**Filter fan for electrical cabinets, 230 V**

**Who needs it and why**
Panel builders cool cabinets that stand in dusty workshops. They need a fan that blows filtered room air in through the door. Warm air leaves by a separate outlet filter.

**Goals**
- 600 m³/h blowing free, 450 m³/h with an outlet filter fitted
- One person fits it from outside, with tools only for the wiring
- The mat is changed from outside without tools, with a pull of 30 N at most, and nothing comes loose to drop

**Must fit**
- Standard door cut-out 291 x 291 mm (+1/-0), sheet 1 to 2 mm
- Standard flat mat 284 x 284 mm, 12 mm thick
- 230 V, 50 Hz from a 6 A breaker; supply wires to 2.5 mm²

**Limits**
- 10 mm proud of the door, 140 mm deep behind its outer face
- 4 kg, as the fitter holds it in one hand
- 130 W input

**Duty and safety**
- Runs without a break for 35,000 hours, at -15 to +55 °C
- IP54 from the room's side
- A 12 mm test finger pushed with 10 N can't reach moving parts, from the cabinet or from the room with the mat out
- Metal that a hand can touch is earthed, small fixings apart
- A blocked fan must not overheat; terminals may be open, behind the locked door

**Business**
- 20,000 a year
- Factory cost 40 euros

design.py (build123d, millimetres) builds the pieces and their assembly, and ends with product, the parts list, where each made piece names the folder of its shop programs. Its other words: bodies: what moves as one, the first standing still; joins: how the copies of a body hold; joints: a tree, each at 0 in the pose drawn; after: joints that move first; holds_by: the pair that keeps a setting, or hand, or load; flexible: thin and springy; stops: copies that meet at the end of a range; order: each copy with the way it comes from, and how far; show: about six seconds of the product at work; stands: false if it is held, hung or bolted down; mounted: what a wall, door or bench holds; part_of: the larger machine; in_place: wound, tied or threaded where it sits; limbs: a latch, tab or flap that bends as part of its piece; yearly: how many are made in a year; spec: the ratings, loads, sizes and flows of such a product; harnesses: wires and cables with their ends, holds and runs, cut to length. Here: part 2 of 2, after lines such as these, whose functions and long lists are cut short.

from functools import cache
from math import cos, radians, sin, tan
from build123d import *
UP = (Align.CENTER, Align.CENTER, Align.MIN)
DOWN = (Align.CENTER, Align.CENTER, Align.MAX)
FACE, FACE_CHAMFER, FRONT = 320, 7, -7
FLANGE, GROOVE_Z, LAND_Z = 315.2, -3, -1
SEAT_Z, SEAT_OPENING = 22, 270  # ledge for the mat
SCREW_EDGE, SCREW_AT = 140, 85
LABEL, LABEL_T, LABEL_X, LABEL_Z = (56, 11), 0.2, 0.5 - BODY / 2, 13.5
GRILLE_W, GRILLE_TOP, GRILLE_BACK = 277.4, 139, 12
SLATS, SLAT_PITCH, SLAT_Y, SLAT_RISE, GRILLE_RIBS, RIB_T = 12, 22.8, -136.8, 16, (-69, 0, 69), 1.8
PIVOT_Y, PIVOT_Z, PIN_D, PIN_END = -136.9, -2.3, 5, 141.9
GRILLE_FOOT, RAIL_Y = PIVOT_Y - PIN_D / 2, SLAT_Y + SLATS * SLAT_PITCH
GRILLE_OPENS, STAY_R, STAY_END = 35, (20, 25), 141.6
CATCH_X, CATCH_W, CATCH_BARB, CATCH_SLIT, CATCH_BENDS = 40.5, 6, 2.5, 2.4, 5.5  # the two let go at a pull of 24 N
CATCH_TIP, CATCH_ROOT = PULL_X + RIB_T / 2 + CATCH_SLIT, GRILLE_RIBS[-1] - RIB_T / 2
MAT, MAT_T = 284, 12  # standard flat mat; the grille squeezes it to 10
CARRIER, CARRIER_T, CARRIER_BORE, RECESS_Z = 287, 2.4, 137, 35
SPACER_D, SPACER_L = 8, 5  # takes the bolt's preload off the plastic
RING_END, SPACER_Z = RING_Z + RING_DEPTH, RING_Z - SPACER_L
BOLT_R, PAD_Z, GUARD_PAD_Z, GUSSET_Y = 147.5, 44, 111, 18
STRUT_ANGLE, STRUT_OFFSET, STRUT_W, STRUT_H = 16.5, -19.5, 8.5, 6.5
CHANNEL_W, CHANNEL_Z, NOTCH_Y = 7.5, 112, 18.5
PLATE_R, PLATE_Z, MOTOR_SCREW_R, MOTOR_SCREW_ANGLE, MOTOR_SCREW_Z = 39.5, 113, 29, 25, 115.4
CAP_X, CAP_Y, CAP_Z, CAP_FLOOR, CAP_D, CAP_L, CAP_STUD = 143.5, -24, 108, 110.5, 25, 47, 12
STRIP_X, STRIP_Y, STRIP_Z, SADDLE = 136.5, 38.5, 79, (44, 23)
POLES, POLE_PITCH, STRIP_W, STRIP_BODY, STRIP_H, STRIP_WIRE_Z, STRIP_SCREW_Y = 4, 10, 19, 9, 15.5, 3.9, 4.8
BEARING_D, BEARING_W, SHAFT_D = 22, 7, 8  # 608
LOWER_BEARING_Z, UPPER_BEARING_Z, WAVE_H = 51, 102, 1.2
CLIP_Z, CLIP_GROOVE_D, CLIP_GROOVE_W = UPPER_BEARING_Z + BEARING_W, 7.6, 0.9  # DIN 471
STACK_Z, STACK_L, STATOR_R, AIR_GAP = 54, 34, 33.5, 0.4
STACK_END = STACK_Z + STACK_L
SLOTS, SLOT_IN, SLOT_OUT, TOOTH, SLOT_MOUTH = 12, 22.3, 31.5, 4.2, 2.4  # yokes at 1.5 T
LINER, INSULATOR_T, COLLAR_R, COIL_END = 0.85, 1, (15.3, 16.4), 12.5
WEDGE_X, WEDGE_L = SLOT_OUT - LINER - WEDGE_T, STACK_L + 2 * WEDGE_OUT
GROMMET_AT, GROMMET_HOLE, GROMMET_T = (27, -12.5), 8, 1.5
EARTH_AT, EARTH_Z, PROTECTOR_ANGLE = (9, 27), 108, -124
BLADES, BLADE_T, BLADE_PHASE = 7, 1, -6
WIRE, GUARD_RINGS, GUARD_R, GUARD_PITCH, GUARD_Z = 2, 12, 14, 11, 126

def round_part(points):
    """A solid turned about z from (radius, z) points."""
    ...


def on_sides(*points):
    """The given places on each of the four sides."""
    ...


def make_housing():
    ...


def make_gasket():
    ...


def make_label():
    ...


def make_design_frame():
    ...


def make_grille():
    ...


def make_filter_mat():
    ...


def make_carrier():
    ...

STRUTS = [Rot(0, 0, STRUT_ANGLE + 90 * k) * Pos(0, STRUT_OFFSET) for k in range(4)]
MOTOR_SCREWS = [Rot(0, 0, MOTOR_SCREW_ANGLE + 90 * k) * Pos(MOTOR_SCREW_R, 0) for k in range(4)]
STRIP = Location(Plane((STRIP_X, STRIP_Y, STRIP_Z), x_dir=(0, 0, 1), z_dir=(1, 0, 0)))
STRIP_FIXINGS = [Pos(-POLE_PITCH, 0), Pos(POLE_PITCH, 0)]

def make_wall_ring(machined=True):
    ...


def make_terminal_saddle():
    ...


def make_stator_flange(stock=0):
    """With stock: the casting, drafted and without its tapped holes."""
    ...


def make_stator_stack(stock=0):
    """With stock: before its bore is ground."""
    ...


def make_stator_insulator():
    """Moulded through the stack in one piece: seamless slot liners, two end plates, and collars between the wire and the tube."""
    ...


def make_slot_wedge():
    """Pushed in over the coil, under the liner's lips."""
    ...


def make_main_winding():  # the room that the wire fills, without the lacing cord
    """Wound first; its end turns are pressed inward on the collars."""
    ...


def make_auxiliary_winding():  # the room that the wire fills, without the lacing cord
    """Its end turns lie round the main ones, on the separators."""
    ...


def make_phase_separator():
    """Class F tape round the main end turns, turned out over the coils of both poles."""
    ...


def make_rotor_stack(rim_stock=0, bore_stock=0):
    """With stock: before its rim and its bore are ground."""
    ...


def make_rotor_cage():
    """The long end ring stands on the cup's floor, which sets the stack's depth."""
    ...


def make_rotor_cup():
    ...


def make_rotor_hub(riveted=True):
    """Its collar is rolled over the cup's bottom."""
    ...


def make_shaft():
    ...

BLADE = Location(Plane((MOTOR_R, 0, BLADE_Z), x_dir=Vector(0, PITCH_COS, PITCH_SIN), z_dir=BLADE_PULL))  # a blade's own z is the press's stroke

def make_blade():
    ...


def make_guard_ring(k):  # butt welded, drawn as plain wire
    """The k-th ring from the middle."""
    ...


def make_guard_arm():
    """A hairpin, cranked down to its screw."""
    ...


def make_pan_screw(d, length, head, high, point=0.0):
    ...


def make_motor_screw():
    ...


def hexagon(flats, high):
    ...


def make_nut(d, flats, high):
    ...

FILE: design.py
def make_ring_bolt():
    with BuildPart() as bolt:
        add([hexagon(7, 2.8), round_part([(0, 0), (2, 0), (2, -17.5), (1.55, -18), (0, -18)])])
    return bolt.part


def make_washer(bore, d, thick):
    return round_part([(bore / 2, 0), (d / 2, 0), (d / 2, thick), (bore / 2, thick)])


def make_bearing_inner():
    return make_washer(SHAFT_D, 12.5, BEARING_W)


def make_bearing_outer():
    """With the balls and the two sunk shields."""
    r, w = BEARING_D / 2, BEARING_W
    return round_part([(6.3, 0.3), (9.4, 0.3), (9.4, 0), (r, 0), (r, w), (9.4, w), (9.4, w - 0.3), (6.3, w - 0.3)])


def make_wave_spring():
    def crest(r):
        wave = WAVE_H / 2  # drawn 0.3 into its seat
        return Edge.make_spline([(r * cos(radians(a)), r * sin(radians(a)), wave + wave * cos(radians(3 * a))) for a in range(0, 360, 10)], periodic=True)

    with BuildPart() as spring:
        extrude(Face.make_surface_from_curves(crest(8.9), crest(10.8)), amount=0.3, dir=(0, 0, 1))
    return spring.part


def make_circlip():
    inner = CLIP_GROOVE_D / 2
    with BuildPart() as clip:
        with BuildSketch():
            with Locations((0, 0.3)):
                Circle(inner + 1.2)
            with Locations((0, -4.6)):
                Rectangle(6.6, 4.8)
            Circle(inner + 3.2, mode=Mode.INTERSECT)
            Circle(inner, mode=Mode.SUBTRACT)
            Rectangle(1.8, 10, align=(Align.CENTER, Align.MAX), mode=Mode.SUBTRACT)
            with Locations((-2.1, -5.4), (2.1, -5.4)):
                Circle(0.6, mode=Mode.SUBTRACT)
        extrude(amount=0.8)
    return clip.part


def make_grommet():
    r, t = GROMMET_HOLE / 2, GROMMET_T
    return round_part([(2.5, 1.5), (5, 1.5), (5.5, 1), (5.5, 0), (r, 0), (r, -t), (5.5, -t), (5.5, -t - 1), (5, -t - 1.5), (2.5, -t - 1.5)])


def make_protector():  # its two leads are part of the motor cable
    with BuildPart() as protector:
        Box(7, 15, 3.5, align=UP)
        fillet(protector.edges().filter_by(Axis.Y), 1)
    return protector.part


def make_capacitor():
    with BuildPart() as can:
        Cylinder(CAP_D / 2, CAP_L, align=UP)
        fillet(can.edges().filter_by(GeomType.CIRCLE), 1)
        Cylinder(4, CAP_STUD, align=DOWN)
    return can.part


def make_strip_body():
    with BuildPart() as body:
        Box(POLES * POLE_PITCH - 3, 7, STRIP_BODY, align=UP)
        with GridLocations(POLE_PITCH, 0, POLES, 1):
            Box(POLE_PITCH - 2.4, STRIP_W, STRIP_BODY, align=UP)
            with GridLocations(0, 2 * STRIP_SCREW_Y, 1, 2):
                Cylinder(3.3, STRIP_H, align=UP)
                with Locations((0, 0, STRIP_WIRE_Z)):
                    Cylinder(2.4, STRIP_H, align=UP, mode=Mode.SUBTRACT)
            with Locations((0, 0, STRIP_WIRE_Z)):  # entries for the motor's cores and the supply
                Cylinder(2.72, STRIP_W, rotation=(90, 0, 0), mode=Mode.SUBTRACT)
        with GridLocations(POLE_PITCH, 0, POLES - 1, 1):
            Cylinder(1.6, 3 * STRIP_H, mode=Mode.SUBTRACT)
    return body.part


def make_strip_clamp():
    """One pole's brass tube with its two screws."""
    with BuildPart() as clamp:
        with Locations((0, 0, STRIP_WIRE_Z)):
            Cylinder(2.7, STRIP_W - 4, rotation=(90, 0, 0))
            with GridLocations(0, 2 * STRIP_SCREW_Y, 1, 2):
                add(round_part([(0, 0), (1.5, 0), (1.5, 5), (2.3, 5), (2.3, 7), (0, 7)]))
                with Locations((0, 0, 7)):
                    Box(5, 0.8, 2, mode=Mode.SUBTRACT)
            Cylinder(1.75, STRIP_W, rotation=(90, 0, 0), mode=Mode.SUBTRACT)
    return clamp.part


# ---------------------------------------------------------------- assembly

UNIT = Location((0, 0, FACE / 2), (90, 0, 0))
FAN = UNIT * Rot(0, 0, 135)
FLIP = Rot(180, 0, 0)
PROTECTOR = Rot(0, 0, PROTECTOR_ANGLE) * Pos(21.5, 0, STACK_END + COIL_END)

if __name__ == "__main__":
    blade, arm, clamp = make_blade(), make_guard_arm(), make_strip_clamp()
    wedge, separator = make_slot_wedge(), make_phase_separator()
    inner, outer = make_bearing_inner(), make_bearing_outer()
    guard_screw, carrier_screw, strip_screw = make_pan_screw(4, 10, 8, 3.1), make_pan_screw(3.5, 9.5, 6.6, 2.9, 2.8), make_pan_screw(3, 16, 5.6, 2.4)
    motor_screw, bolt, nut = make_motor_screw(), make_ring_bolt(), make_nut(4, 7, 3.2)
    lock_washer, guard_washer = make_washer(4.3, 9, 0.5), make_washer(5.3, 15, 1)
    spacer, bolt_washer = make_washer(4.3, SPACER_D, SPACER_L), make_washer(4.3, 12, 1)
    corners = [FAN * place for place in on_sides((BOLT_R, 0))]
    guard = UNIT * Pos(0, 0, GUARD_Z)
    assembly = Compound(children=[
        UNIT * make_housing(),  # Housing-1
        UNIT * Pos(0, 0, GROOVE_Z) * make_gasket(),  # Gasket-1
        UNIT * Pos(LABEL_X, 0, LABEL_Z) * Rot(0, -90, 90) * make_label(),  # Label-1
        UNIT * make_design_frame(),  # Design frame-1
        UNIT * make_grille(),  # Grille-1
        UNIT * Pos(0, 0, SEAT_Z - MAT_T) * make_filter_mat(),  # Filter mat-1
        UNIT * make_carrier(),  # Carrier-1
        *[UNIT * Pos(x, SCREW_EDGE, RECESS_Z) * carrier_screw for x in (-SCREW_AT, SCREW_AT)],  # Carrier screw
        FAN * make_wall_ring(),  # Wall ring-1
        *[place * Pos(0, 0, SPACER_Z) * spacer for place in corners],  # Bolt spacer
        *[place * Pos(0, 0, SPACER_Z - 1) * bolt_washer for place in corners],  # Bolt washer
        *[place * Pos(0, 0, SPACER_Z - 1) * FLIP * bolt for place in corners],  # Ring bolt
        *[place * Pos(0, 0, PAD_Z) * lock_washer for place in corners],  # Lock washer
        *[place * Pos(0, 0, PAD_Z + 0.5) * nut for place in corners],  # Ring nut
        FAN * make_stator_flange(),  # Stator flange-1
        *[FAN * place * Pos(0, 0, MOTOR_SCREW_Z) * motor_screw for place in MOTOR_SCREWS],  # Motor screw, thread lock
        FAN * Pos(*GROMMET_AT, PLATE_Z) * make_grommet(),  # Grommet-1
        FAN * Pos(*EARTH_AT, EARTH_Z - 1.3) * FLIP * make_pan_screw(4, 6, 8, 3.1),  # Earth screw-1
        FAN * Pos(*EARTH_AT, EARTH_Z - 1.3) * lock_washer,  # Lock washer-5
        FAN * Pos(0, 0, STACK_Z) * make_stator_stack(),  # Stator stack-1
        FAN * Pos(0, 0, STACK_Z) * make_stator_insulator(),  # Stator insulator-1
        *[FAN * place * Pos(0, 0, STACK_Z + STACK_L / 2) * Rot(0, 90, 0) * wedge for place in PolarLocations(WEDGE_X, SLOTS)],  # Slot wedge
        FAN * Pos(0, 0, STACK_Z) * separator,  # Phase separator-1
        FAN * Pos(0, 0, STACK_END) * Rot(0, 0, 2 * 360 / SLOTS) * FLIP * separator,  # Phase separator-2
        FAN * Pos(0, 0, STACK_Z) * make_main_winding(),  # Main winding-1
        FAN * Pos(0, 0, STACK_Z) * make_auxiliary_winding(),  # Auxiliary winding-1
        FAN * PROTECTOR * make_protector(),  # Thermal protector-1
        *[FAN * Pos(0, 0, z) * outer for z in (LOWER_BEARING_Z, UPPER_BEARING_Z)],  # Bearing outer ring
        *[FAN * Pos(0, 0, z) * inner for z in (LOWER_BEARING_Z, UPPER_BEARING_Z)],  # Bearing inner ring
        FAN * Pos(0, 0, LOWER_BEARING_Z + BEARING_W) * make_wave_spring(),  # Wave spring-1
        FAN * Pos(0, 0, CLIP_Z) * make_circlip(),  # Circlip-1
        UNIT * make_shaft(),  # Shaft-1
        UNIT * make_rotor_hub(),  # Rotor hub-1
        UNIT * make_rotor_cup(),  # Rotor cup-1
        UNIT * Pos(0, 0, STACK_Z) * make_rotor_stack(),  # Rotor stack-1
        UNIT * Pos(0, 0, STACK_Z) * make_rotor_cage(),  # Rotor cage-1
        *[UNIT * Rot(0, 0, BLADE_PHASE + 360 / BLADES * k) * BLADE * blade for k in range(BLADES)],  # Blade
        FAN * Pos(CAP_X, CAP_Y, CAP_Z) * FLIP * make_capacitor(),  # Capacitor-1
        FAN * Pos(CAP_X, CAP_Y, CAP_FLOOR) * make_washer(8.4, 16, 1.6),  # Capacitor washer-1
        FAN * Pos(CAP_X, CAP_Y, CAP_FLOOR + 1.6) * make_washer(8.4, 16, 0.5),  # Capacitor lock washer-1
        FAN * Pos(CAP_X, CAP_Y, CAP_FLOOR + 2.1) * Rot(0, 0, -15) * make_nut(8, 13, 6.8),  # Capacitor nut-1
        FAN * STRIP * make_terminal_saddle(),  # Terminal saddle-1
        FAN * STRIP * make_strip_body(),  # Terminal strip-1
        *[FAN * STRIP * place * clamp for place in GridLocations(POLE_PITCH, 0, POLES, 1)],  # Terminal clamp
        *[FAN * STRIP * place * Pos(0, 0, STRIP_BODY) * strip_screw for place in STRIP_FIXINGS],  # Strip screw, thread lock
        *[FAN * Rot(0, 0, 90 * k) * arm for k in range(4)],  # Guard arm
        guard * make_guard_ring(1),  # Guard ring 1-1
        guard * make_guard_ring(2),  # Guard ring 2-1
        guard * make_guard_ring(3),  # Guard ring 3-1
        guard * make_guard_ring(4),  # Guard ring 4-1
        guard * make_guard_ring(5),  # Guard ring 5-1
        guard * make_guard_ring(6),  # Guard ring 6-1
        guard * make_guard_ring(7),  # Guard ring 7-1
        guard * make_guard_ring(8),  # Guard ring 8-1
        guard * make_guard_ring(9),  # Guard ring 9-1
        guard * make_guard_ring(10),  # Guard ring 10-1
        guard * make_guard_ring(11),  # Guard ring 11-1
        guard * make_guard_ring(12),  # Guard ring 12-1
        *[place * Pos(0, 0, RING_END + WIRE) * guard_washer for place in corners],  # Guard washer
        *[place * Pos(0, 0, RING_END + WIRE + 1) * guard_screw for place in corners],  # Guard screw, thread lock
    ])


def at(x, y, z):
    """A point of the wall ring's frame, in the product."""
    return [round(v, 3) for v in (FAN * Pos(x, y, z)).position]


def way(x, y, z):
    return [round(a - b, 3) for a, b in zip(at(x, y, z), at(0, 0, 0))]


def polar(r, angle):
    return r * cos(radians(angle)), r * sin(radians(angle))


def each(name, count):
    return [f"{name}-{k}" for k in range(1, count + 1)]


def made(folder, material, finish, **more):
    return {"folder": folder, "material": material, "finish": finish, **more}


def put(copies, way_in, travel):
    return {"put": copies, "from": way_in, "travel": travel}


INSIDE, OUTSIDE = [0, -1, 0], [0, 1, 0]  # the cabinet's side, the room's side
GREY, CORNER = "#c9ccc6 plastic", way(1, 0, 0)
RINGS = [f"Guard ring {k}" for k in range(1, GUARD_RINGS + 1)]
TERMINALS = "screw terminal block, 4 poles, 10 mm pitch, 450 V 24 A"
HINGE = [0, -PIVOT_Z, FACE / 2 + PIVOT_Y]
CATCHES = {"catch": 1, "left catch": -1}


def catch(name, side):
    """A length of the grille's top rail, which bends down from its rib."""
    x0, x1 = sorted((side * (CATCH_TIP - 0.5), side * (CATCH_ROOT - 0.5)))
    return {"name": name, "of": "Grille-1", "box": [[x0, RAIL_Y - 0.3, FRONT - 1], [x1, GRILLE_TOP + CATCH_BARB + 1, GRILLE_BACK + 1]],
            "at": [side * CATCH_ROOT, 0, FACE / 2 + GRILLE_TOP - 1], "axis": [0, -side, 0], "range": [0, CATCH_BENDS]}


def wedges(first_slot):
    """Those of one winding, which go in before its end turns are pressed to shape."""
    return [f"Slot wedge-{first_slot + k + pole}" for k in (1, 2, 3) for pole in (0, SLOTS // 2)]


def wire_end(on, by, point, out):
    return {"on": on, "by": by, "at": at(*point), "out": way(*out)}


def coil_lead(on, r, angle, turn):
    """A lead soldered to the winding, which leaves along the end turns."""
    return wire_end(on, "solder", (*polar(r, angle), STACK_END + COIL_END), (*polar(0.8, angle + 90 * turn), 0.6))


def lacing(r, angle, lift):
    """Leads are taped down on the end turns, ahead of their joints."""
    return {"by": "tape", "on": "Main winding-1", "at": at(*polar(r, angle), STACK_END + COIL_END + lift), "along": way(*polar(1, angle + 90), 0)}


def pole(k):
    mouth = (STRIP_X + STRIP_WIRE_Z, STRIP_Y - STRIP_W / 2 + 2, STRIP_Z + (k - 2.5) * POLE_PITCH)
    return {**wire_end(f"Terminal clamp-{k}", "ferrule", mouth, (0, -1, 0)), "after": "Capacitor nut-1"}


def in_channel(x, z=CHANNEL_Z + 2.9):
    return at(*(STRUTS[0] * Pos(x, 0, z)).position)


def protector_lead(side):
    return wire_end("Thermal protector-1", "solder", (PROTECTOR * Pos(0, side * 7.5, 2)).position, (*polar(1, PROTECTOR_ANGLE + 90 * side), 0))


def capacitor_lead(x):
    return wire_end("Capacitor-1", "lead", (CAP_X + x, CAP_Y + 3, CAP_Z - CAP_L), (0, 0, -1))


# Line feeds both windings through the protector; the main one returns to neutral, the auxiliary one through the capacitor.
# The fuse is the cabinet's 6 A breaker.
MOTOR_CABLE = {
    "name": "Motor cable", "after": "Earth screw-1",
    "ends": {
        "PE": pole(1), "Z": pole(2), "N": pole(3), "L": pole(4),
        "main": coil_lead("Main winding-1", 20, 58, -1), "aux": coil_lead("Auxiliary winding-1", 28, -105, 1),
        "main_end": coil_lead("Main winding-1", 20, 160, 1), "aux_end": coil_lead("Auxiliary winding-1", 26, 170, 1),
        "protector_in": protector_lead(1), "protector_out": protector_lead(-1),
        "earth": {**wire_end("Earth screw-1", "ring M4", (*EARTH_AT, EARTH_Z), (0.7, -0.7, 0)), "row": way(0, 0, -1)},
    },
    "holds": {
        "motor": {"by": "Grommet-1", "at": at(*GROMMET_AT, PLATE_Z - GROMMET_T), "along": way(0, 0, 1)},
        "lace 1": lacing(21, 18, 1.1), "lace 2": lacing(21, -60, 1.7),
        "tie": {"tie": "Wall ring-1", "at": in_channel(74), "along": way(*polar(1, STRUT_ANGLE), 0), "after": "Motor screw, thread lock-4"},
        "fork": {"at": at(STRIP_X + 4, NOTCH_Y, 105), "along": way(0, 0, -1)},
    },
    "runs": [
        ["motor", 27, "lace 1", 15, "main"], ["motor", 24, "lace 2", 21, "aux"], ["lace 2", 20, "protector_in"], ["motor", 40, "earth"],
        ["protector_out", 23, "main_end"], ["protector_out", 21, "aux_end"],
        {"via": ["motor", 57, at(*GROMMET_AT, RING_END - 1), in_channel(40, RING_END + 1), in_channel(58), "tie", 73, in_channel(120), "fork"], "cover": "sleeve"},
        ["fork", 54, "PE"], ["fork", 41, "Z"], ["fork", 28, "N"], ["fork", 16, "L"],
    ],
    "wires": [
        ["PE", "PE.1", "earth.1", "0.5 mm2 silicone green-yellow"],
        ["L", "L.1", "protector_in.1", "0.5 mm2 silicone blue", 0.6],
        ["COMMON", "protector_out.1", "main_end.1", "0.5 mm2 silicone white", 0.28], ["COMMON", "protector_out.1", "aux_end.1", "0.5 mm2 silicone white", 0.42],
        ["N", "N.1", "main.1", "0.5 mm2 silicone black", 0.28],
        ["Z", "Z.1", "aux.1", "0.5 mm2 silicone brown", 0.42],
    ],
}
CAPACITOR_LEADS = {
    "name": "Capacitor leads", "after": "Capacitor nut-1",
    "ends": {"Z": pole(2), "N": pole(3), "cap1": capacitor_lead(-4), "cap2": capacitor_lead(2)},
    "runs": [["cap1", 60, at(138, -3, 64), "Z"], ["cap2", 65, at(142, -3, 66), "N"]],
    "wires": [["Z", "Z.1", "cap1.1", "0.5 mm2 grey", 0.42], ["N", "N.1", "cap2.1", "0.5 mm2 grey", 0.42]],
}

product = {
    "name": "Enclosure filter fan, 230 V",
    "yearly": 20000,
    "pieces": {
        "Housing": made("housing", "ABS V0", GREY),
        "Gasket": made("gasket", "foam", "black rubber"),
        "Label": made("label", "polyester film", "white plastic"),
        "Design frame": made("design_frame", "ABS V0", GREY),
        "Grille": made("grille", "ABS V0", GREY),
        "Filter mat": made("filter_mat", "felt", "#8d908e felt"),
        "Carrier": made("carrier", "ABS V0", GREY),
        "Wall ring": made("wall_ring", "aluminium A380", "#909092 aluminium"),
        "Terminal saddle": made("terminal_saddle", "PA6 V0", "#deded4 plastic"),
        "Stator flange": made("stator_flange", "aluminium A380", "black paint"),
        "Stator stack": made("stator_stack", "electrical steel M400-50A", "steel"),
        "Stator insulator": made("stator_insulator", "PA6-GF30 V0", "white plastic"),
        "Slot wedge": made("slot_wedge", "aramid paper", "#e8dfc0 plastic"),
        "Phase separator": made("phase_separator", "insulation winding", "#e8dfc0 plastic"),
        "Main winding": made("main_winding", "copper winding", "copper"),
        "Auxiliary winding": made("auxiliary_winding", "copper winding", "copper"),
        "Shaft": made("shaft", "steel C45", "steel"),
        "Rotor hub": made("rotor_hub", "mild steel S235", "zinc steel", set=True),
        "Rotor cup": made("rotor_cup", "steel DC01", "black paint"),
        "Rotor stack": made("rotor_stack", "electrical steel M400-50A", "steel"),
        "Rotor cage": made("rotor_cage", "aluminium A380", "aluminium"),
        "Blade": made("blade", "structural steel S355", "black paint"),
        "Guard arm": made("guard_arm", "cold-heading steel C10C", "chrome"),  # arms and rings: low-carbon wire drawn hard, to 600 MPa of yield
        **{name: made(name.lower().replace(" ", "_"), "cold-heading steel C10C", "chrome") for name in RINGS},
        "Carrier screw": {"bought": "TAPPING 3.5x9.5"},
        "Ring bolt": {"bought": "ISO4017 M4x18"},
        "Bolt spacer": {"bought": "aluminium round spacer M4 x 5, plain, outside 8", "material": "aluminium", "finish": "plain aluminium", "grams": 0.48},
        "Bolt washer": {"bought": "large or penny washer ISO7093 M4, 12 x 1, zinc steel", "material": "mild steel", "finish": "zinc steel", "grams": 0.77},
        "Lock washer": {"bought": "DIN137 M4", "finish": "zinc steel"},
        "Ring nut": {"bought": "ISO4032 M4"},
        "Motor screw, thread lock": {"bought": "ISO7380 M4x10", "finish": "zinc steel"},
        "Earth screw": {"bought": "ISO7045 M4x6"},
        "Strip screw, thread lock": {"bought": "ISO7045 M3x16"},
        "Guard screw, thread lock": {"bought": "ISO7045 M4x10"},
        "Guard washer": {"bought": "large or penny washer ISO7093 M5, 15 x 1, zinc steel", "material": "mild steel", "finish": "zinc steel", "grams": 1.2},
        "Capacitor washer": {"bought": "ISO7089 M8"},
        "Capacitor lock washer": {"bought": "DIN137 M8", "finish": "zinc steel"},
        "Capacitor nut": {"bought": "ISO4032 M8"},
        "Bearing inner ring": {"bought": "BEARING 608"},
        "Bearing outer ring": {"bought": "BEARING 608"},
        "Wave spring": {"bought": "wave spring washer for bearing 608, 21.6 x 17.8 x 0.3, 2.6 high free, 30 N at 1.2", "material": "spring steel", "finish": "bright steel", "grams": 0.28, "flexible": True},
        "Circlip": {"bought": "shaft circlip DIN 471 8 x 0.8, groove 7.6 x 0.9", "material": "spring steel", "finish": "blackened spring steel", "grams": 0.24, "flexible": True},
        "Grommet": {"bought": "rubber grommet for an 8 mm hole, 8 x 5, 1.5 mm panel", "material": "rubber", "finish": "black rubber", "grams": 0.4},
        "Thermal protector": {"bought": "bimetal thermal protector 150 C, opens when hot, 250 V 2.5 A, sleeved", "material": "steel", "finish": "white plastic", "grams": 1.5},
        "Capacitor": {"bought": "motor run capacitor 4 uF 400 V, 25 x 47, leads, M8 stud", "material": "pp filled with film and resin", "finish": "#c4c4c6 plastic", "grams": 30,
                      "threads": [{"male": True, "d": 8, "pitch": 1.25, "from": [0, 0, -CAP_STUD], "to": [0, 0, 0]}]},
        "Terminal strip": {"bought": TERMINALS, "material": "pa6", "finish": "#e6e6dc plastic", "grams": 6},
        "Terminal clamp": {"bought": TERMINALS, "material": "brass", "finish": "nickel", "grams": 2.3},
    },
    "bodies": {
        "frame": ["Housing-1"],
        "rotor": ["Shaft-1", "Rotor hub-1", "Rotor cup-1", "Rotor stack-1", "Rotor cage-1", "Circlip-1", *each("Blade", BLADES), *each("Bearing inner ring", 2)],
        "grille": ["Grille-1"],
    },
    "joins": [
        ["Gasket-1", "Housing-1", "glue"], ["Label-1", "Housing-1", "glue"],
        ["Design frame-1", "Housing-1", "snap"], ["Carrier-1", "Housing-1", "snap"],
        ["Stator stack-1", "Stator flange-1", "press"],  # on the knurl
        ["Grommet-1", "Stator flange-1", "snap"],
        ["Stator insulator-1", "Stator stack-1", "overmould"],
        *[[copy, "Stator insulator-1", "glue"] for copy in ("Main winding-1", "Auxiliary winding-1", *each("Slot wedge", SLOTS))],  # varnish
        *[[copy, coil, "glue"] for copy in each("Phase separator", 2) for coil in ("Main winding-1", "Auxiliary winding-1")],
        ["Thermal protector-1", "Main winding-1", "glue"],  # laced and varnished
        ["Rotor cage-1", "Rotor stack-1", "overmould"], ["Rotor stack-1", "Rotor cup-1", "press"],
        ["Rotor stack-1", "Rotor cup-1", "weld"],  # three laser stitches through the wall
        ["Rotor hub-1", "Rotor cup-1", "stake"], ["Shaft-1", "Rotor hub-1", "press"], ["Circlip-1", "Shaft-1", "snap"],
        *[[ring, "Shaft-1", "press"] for ring in each("Bearing inner ring", 2)],  # each is pressed on by its inner ring, while the outer one is free
        ["Bearing outer ring-2", "Stator flange-1", "glue"],  # retaining compound for 175 C, against the shoulder; the other ring floats on the wave spring
        *[[blade, "Rotor cup-1", "weld"] for blade in each("Blade", BLADES)],  # a laser seam along the whole foot, at the end of the bend
        *[[f"{ring}-1", arm, "weld"] for ring in RINGS for arm in each("Guard arm", 4)],  # resistance welded at the crossings
    ],
    "joints": [
        {"name": "fan", "type": "hinge", "on": "frame", "moves": "rotor", "at": at(0, 0, STACK_Z), "axis": OUTSIDE},
        {"name": "grille", "type": "hinge", "on": "frame", "moves": "grille", "at": HINGE, "axis": [-1, 0, 0], "range": [0, GRILLE_OPENS], "after": dict.fromkeys(CATCHES, CATCH_BENDS), "holds_by": ["Grille-1", "Design frame-1"]},
    ],
    "limbs": [catch(name, side) for name, side in CATCHES.items()],
    "stops": [{"joint": "grille", "at": 0, "between": ["Grille-1", "Housing-1"]}, {"joint": "grille", "at": GRILLE_OPENS, "between": ["Grille-1", "Design frame-1"]}],
    "order": [
        {"put": ["Housing-1"]},
        put(["Gasket-1"], INSIDE, 45),
        put(["Label-1"], [-1, 0, 0], 20),
        {"group": "fan", "steps": [
            {"put": ["Wall ring-1"]},
            {"group": "motor", "steps": [
                {"put": ["Stator flange-1"]},
                put(["Grommet-1"], INSIDE, 10),
                put(["Lock washer-5"], OUTSIDE, 60),
                put(["Earth screw-1"], OUTSIDE, 60),
                {"group": "stator", "steps": [
                    {"put": ["Stator stack-1"]},
                    put(["Stator insulator-1"], OUTSIDE, 65),  # moulded through the stack, not slid in
                    {"put": ["Main winding-1"], "in_place": "wound"},
                    {"put": wedges(0), "in_place": "threaded"},
                    {"put": each("Phase separator", 2), "in_place": "wound"},
                    {"put": ["Auxiliary winding-1"], "in_place": "wound"},
                    {"put": wedges(3), "in_place": "threaded"},
                    put(["Thermal protector-1"], INSIDE, 10)]},
                put(["@stator"], OUTSIDE, 60),
                put(["Wave spring-1"], OUTSIDE, 25),
                {"group": "rotor", "steps": [
                    {"put": ["Rotor cup-1"]},
                    *[put([blade], [cos(radians(BLADE_PHASE + 360 / BLADES * k)), 0, sin(radians(BLADE_PHASE + 360 / BLADES * k))], 90) for k, blade in enumerate(each("Blade", BLADES))],
                    put(["Rotor hub-1"], INSIDE, 65),
                    {"group": "core", "steps": [{"put": ["Rotor stack-1"]}, put(["Rotor cage-1"], INSIDE, 55)]},  # the cage is cast through the stack, not slid in
                    put(["@core"], INSIDE, 65),  # welded; then the stack's bore is ground, and the hub bored true to it
                    put(["Shaft-1"], INSIDE, 70),
                    put(["Bearing outer ring-1", "Bearing inner ring-1"], INSIDE, 65)]},
                put(["@rotor"], OUTSIDE, 75),  # painted and balanced first; no weights are drawn
                put(["Bearing outer ring-2", "Bearing inner ring-2"], INSIDE, 20),
                put(["Circlip-1"], INSIDE, 10)]},
            put(["@motor"], OUTSIDE, 85),
            put(each("Motor screw, thread lock", 4), INSIDE, 20),
            put(["Terminal saddle-1"], CORNER, 40),
            put(["Terminal strip-1", *each("Terminal clamp", POLES)], CORNER, 40),
            put(each("Strip screw, thread lock", 2), CORNER, 40),
            put(["Capacitor-1"], CORNER, 40),
            put(["Capacitor washer-1"], INSIDE, 20),
            put(["Capacitor lock washer-1"], INSIDE, 20),
            put(["Capacitor nut-1"], INSIDE, 20),
            {"group": "guard", "steps": [
                {"put": [f"{RINGS[-1]}-1"]},
                *[put([arm], OUTSIDE, 15) for arm in each("Guard arm", 4)],
                put([f"{ring}-1" for ring in RINGS[:-1]], INSIDE, 15)]},
            put(["@guard"], INSIDE, 20),
            put(each("Guard washer", 4), INSIDE, 15),
            put(each("Guard screw, thread lock", 4), INSIDE, 20),
            put(["Carrier-1"], OUTSIDE, 20),
            put(each("Bolt spacer", 4), OUTSIDE, 15),
            put(each("Bolt washer", 4), OUTSIDE, 15),
            put(each("Ring bolt", 4), OUTSIDE, 25),
            *[{"put": [f"{name}-{k + 1}"], "path": [way(0, 0, 10), way(*polar(30, 90 * k), 0)]} for name in ("Lock washer", "Ring nut") for k in range(4)]]},
        put(["@fan"], INSIDE, 20),
        put(each("Carrier screw", 2), INSIDE, 100),
        put(["Filter mat-1"], OUTSIDE, 35),
        put(["Grille-1"], OUTSIDE, 25),
        put(["Design frame-1"], OUTSIDE, 15),
    ],
    "harnesses": [MOTOR_CABLE, CAPACITOR_LEADS],
    "show": [
        {"move": {"fan": 1440}, "seconds": 3, "steady": True},
        {"move": dict.fromkeys(CATCHES, CATCH_BENDS), "seconds": 0.3},
        {"move": {"grille": GRILLE_OPENS}, "seconds": 1.2},
        {"move": {"grille": 0}, "seconds": 1.2},
        {"move": dict.fromkeys(CATCHES, 0), "seconds": 0.3},
    ],
    "stands": False,
    "mounted": ["Housing-1"],
    "part_of": "control cabinet",  # its door guards the open terminals
    "spec": {"volts": 230, "amps": 0.51, "watts": 115, "hz": 50, "rpm": 2550, "ip": "IP54", "size": [FACE, GUARD_Z + WIRE / 2 - FRONT, FACE], "celsius": [-15, 55],
             "mates": [["Housing-1", "cutout 291"]],
             "flows": [{"of": "air", "in": [20, -FRONT - 2, FACE / 2 + SLAT_PITCH / 2], "out": at(0, 85, RING_END - 2)}]},
}
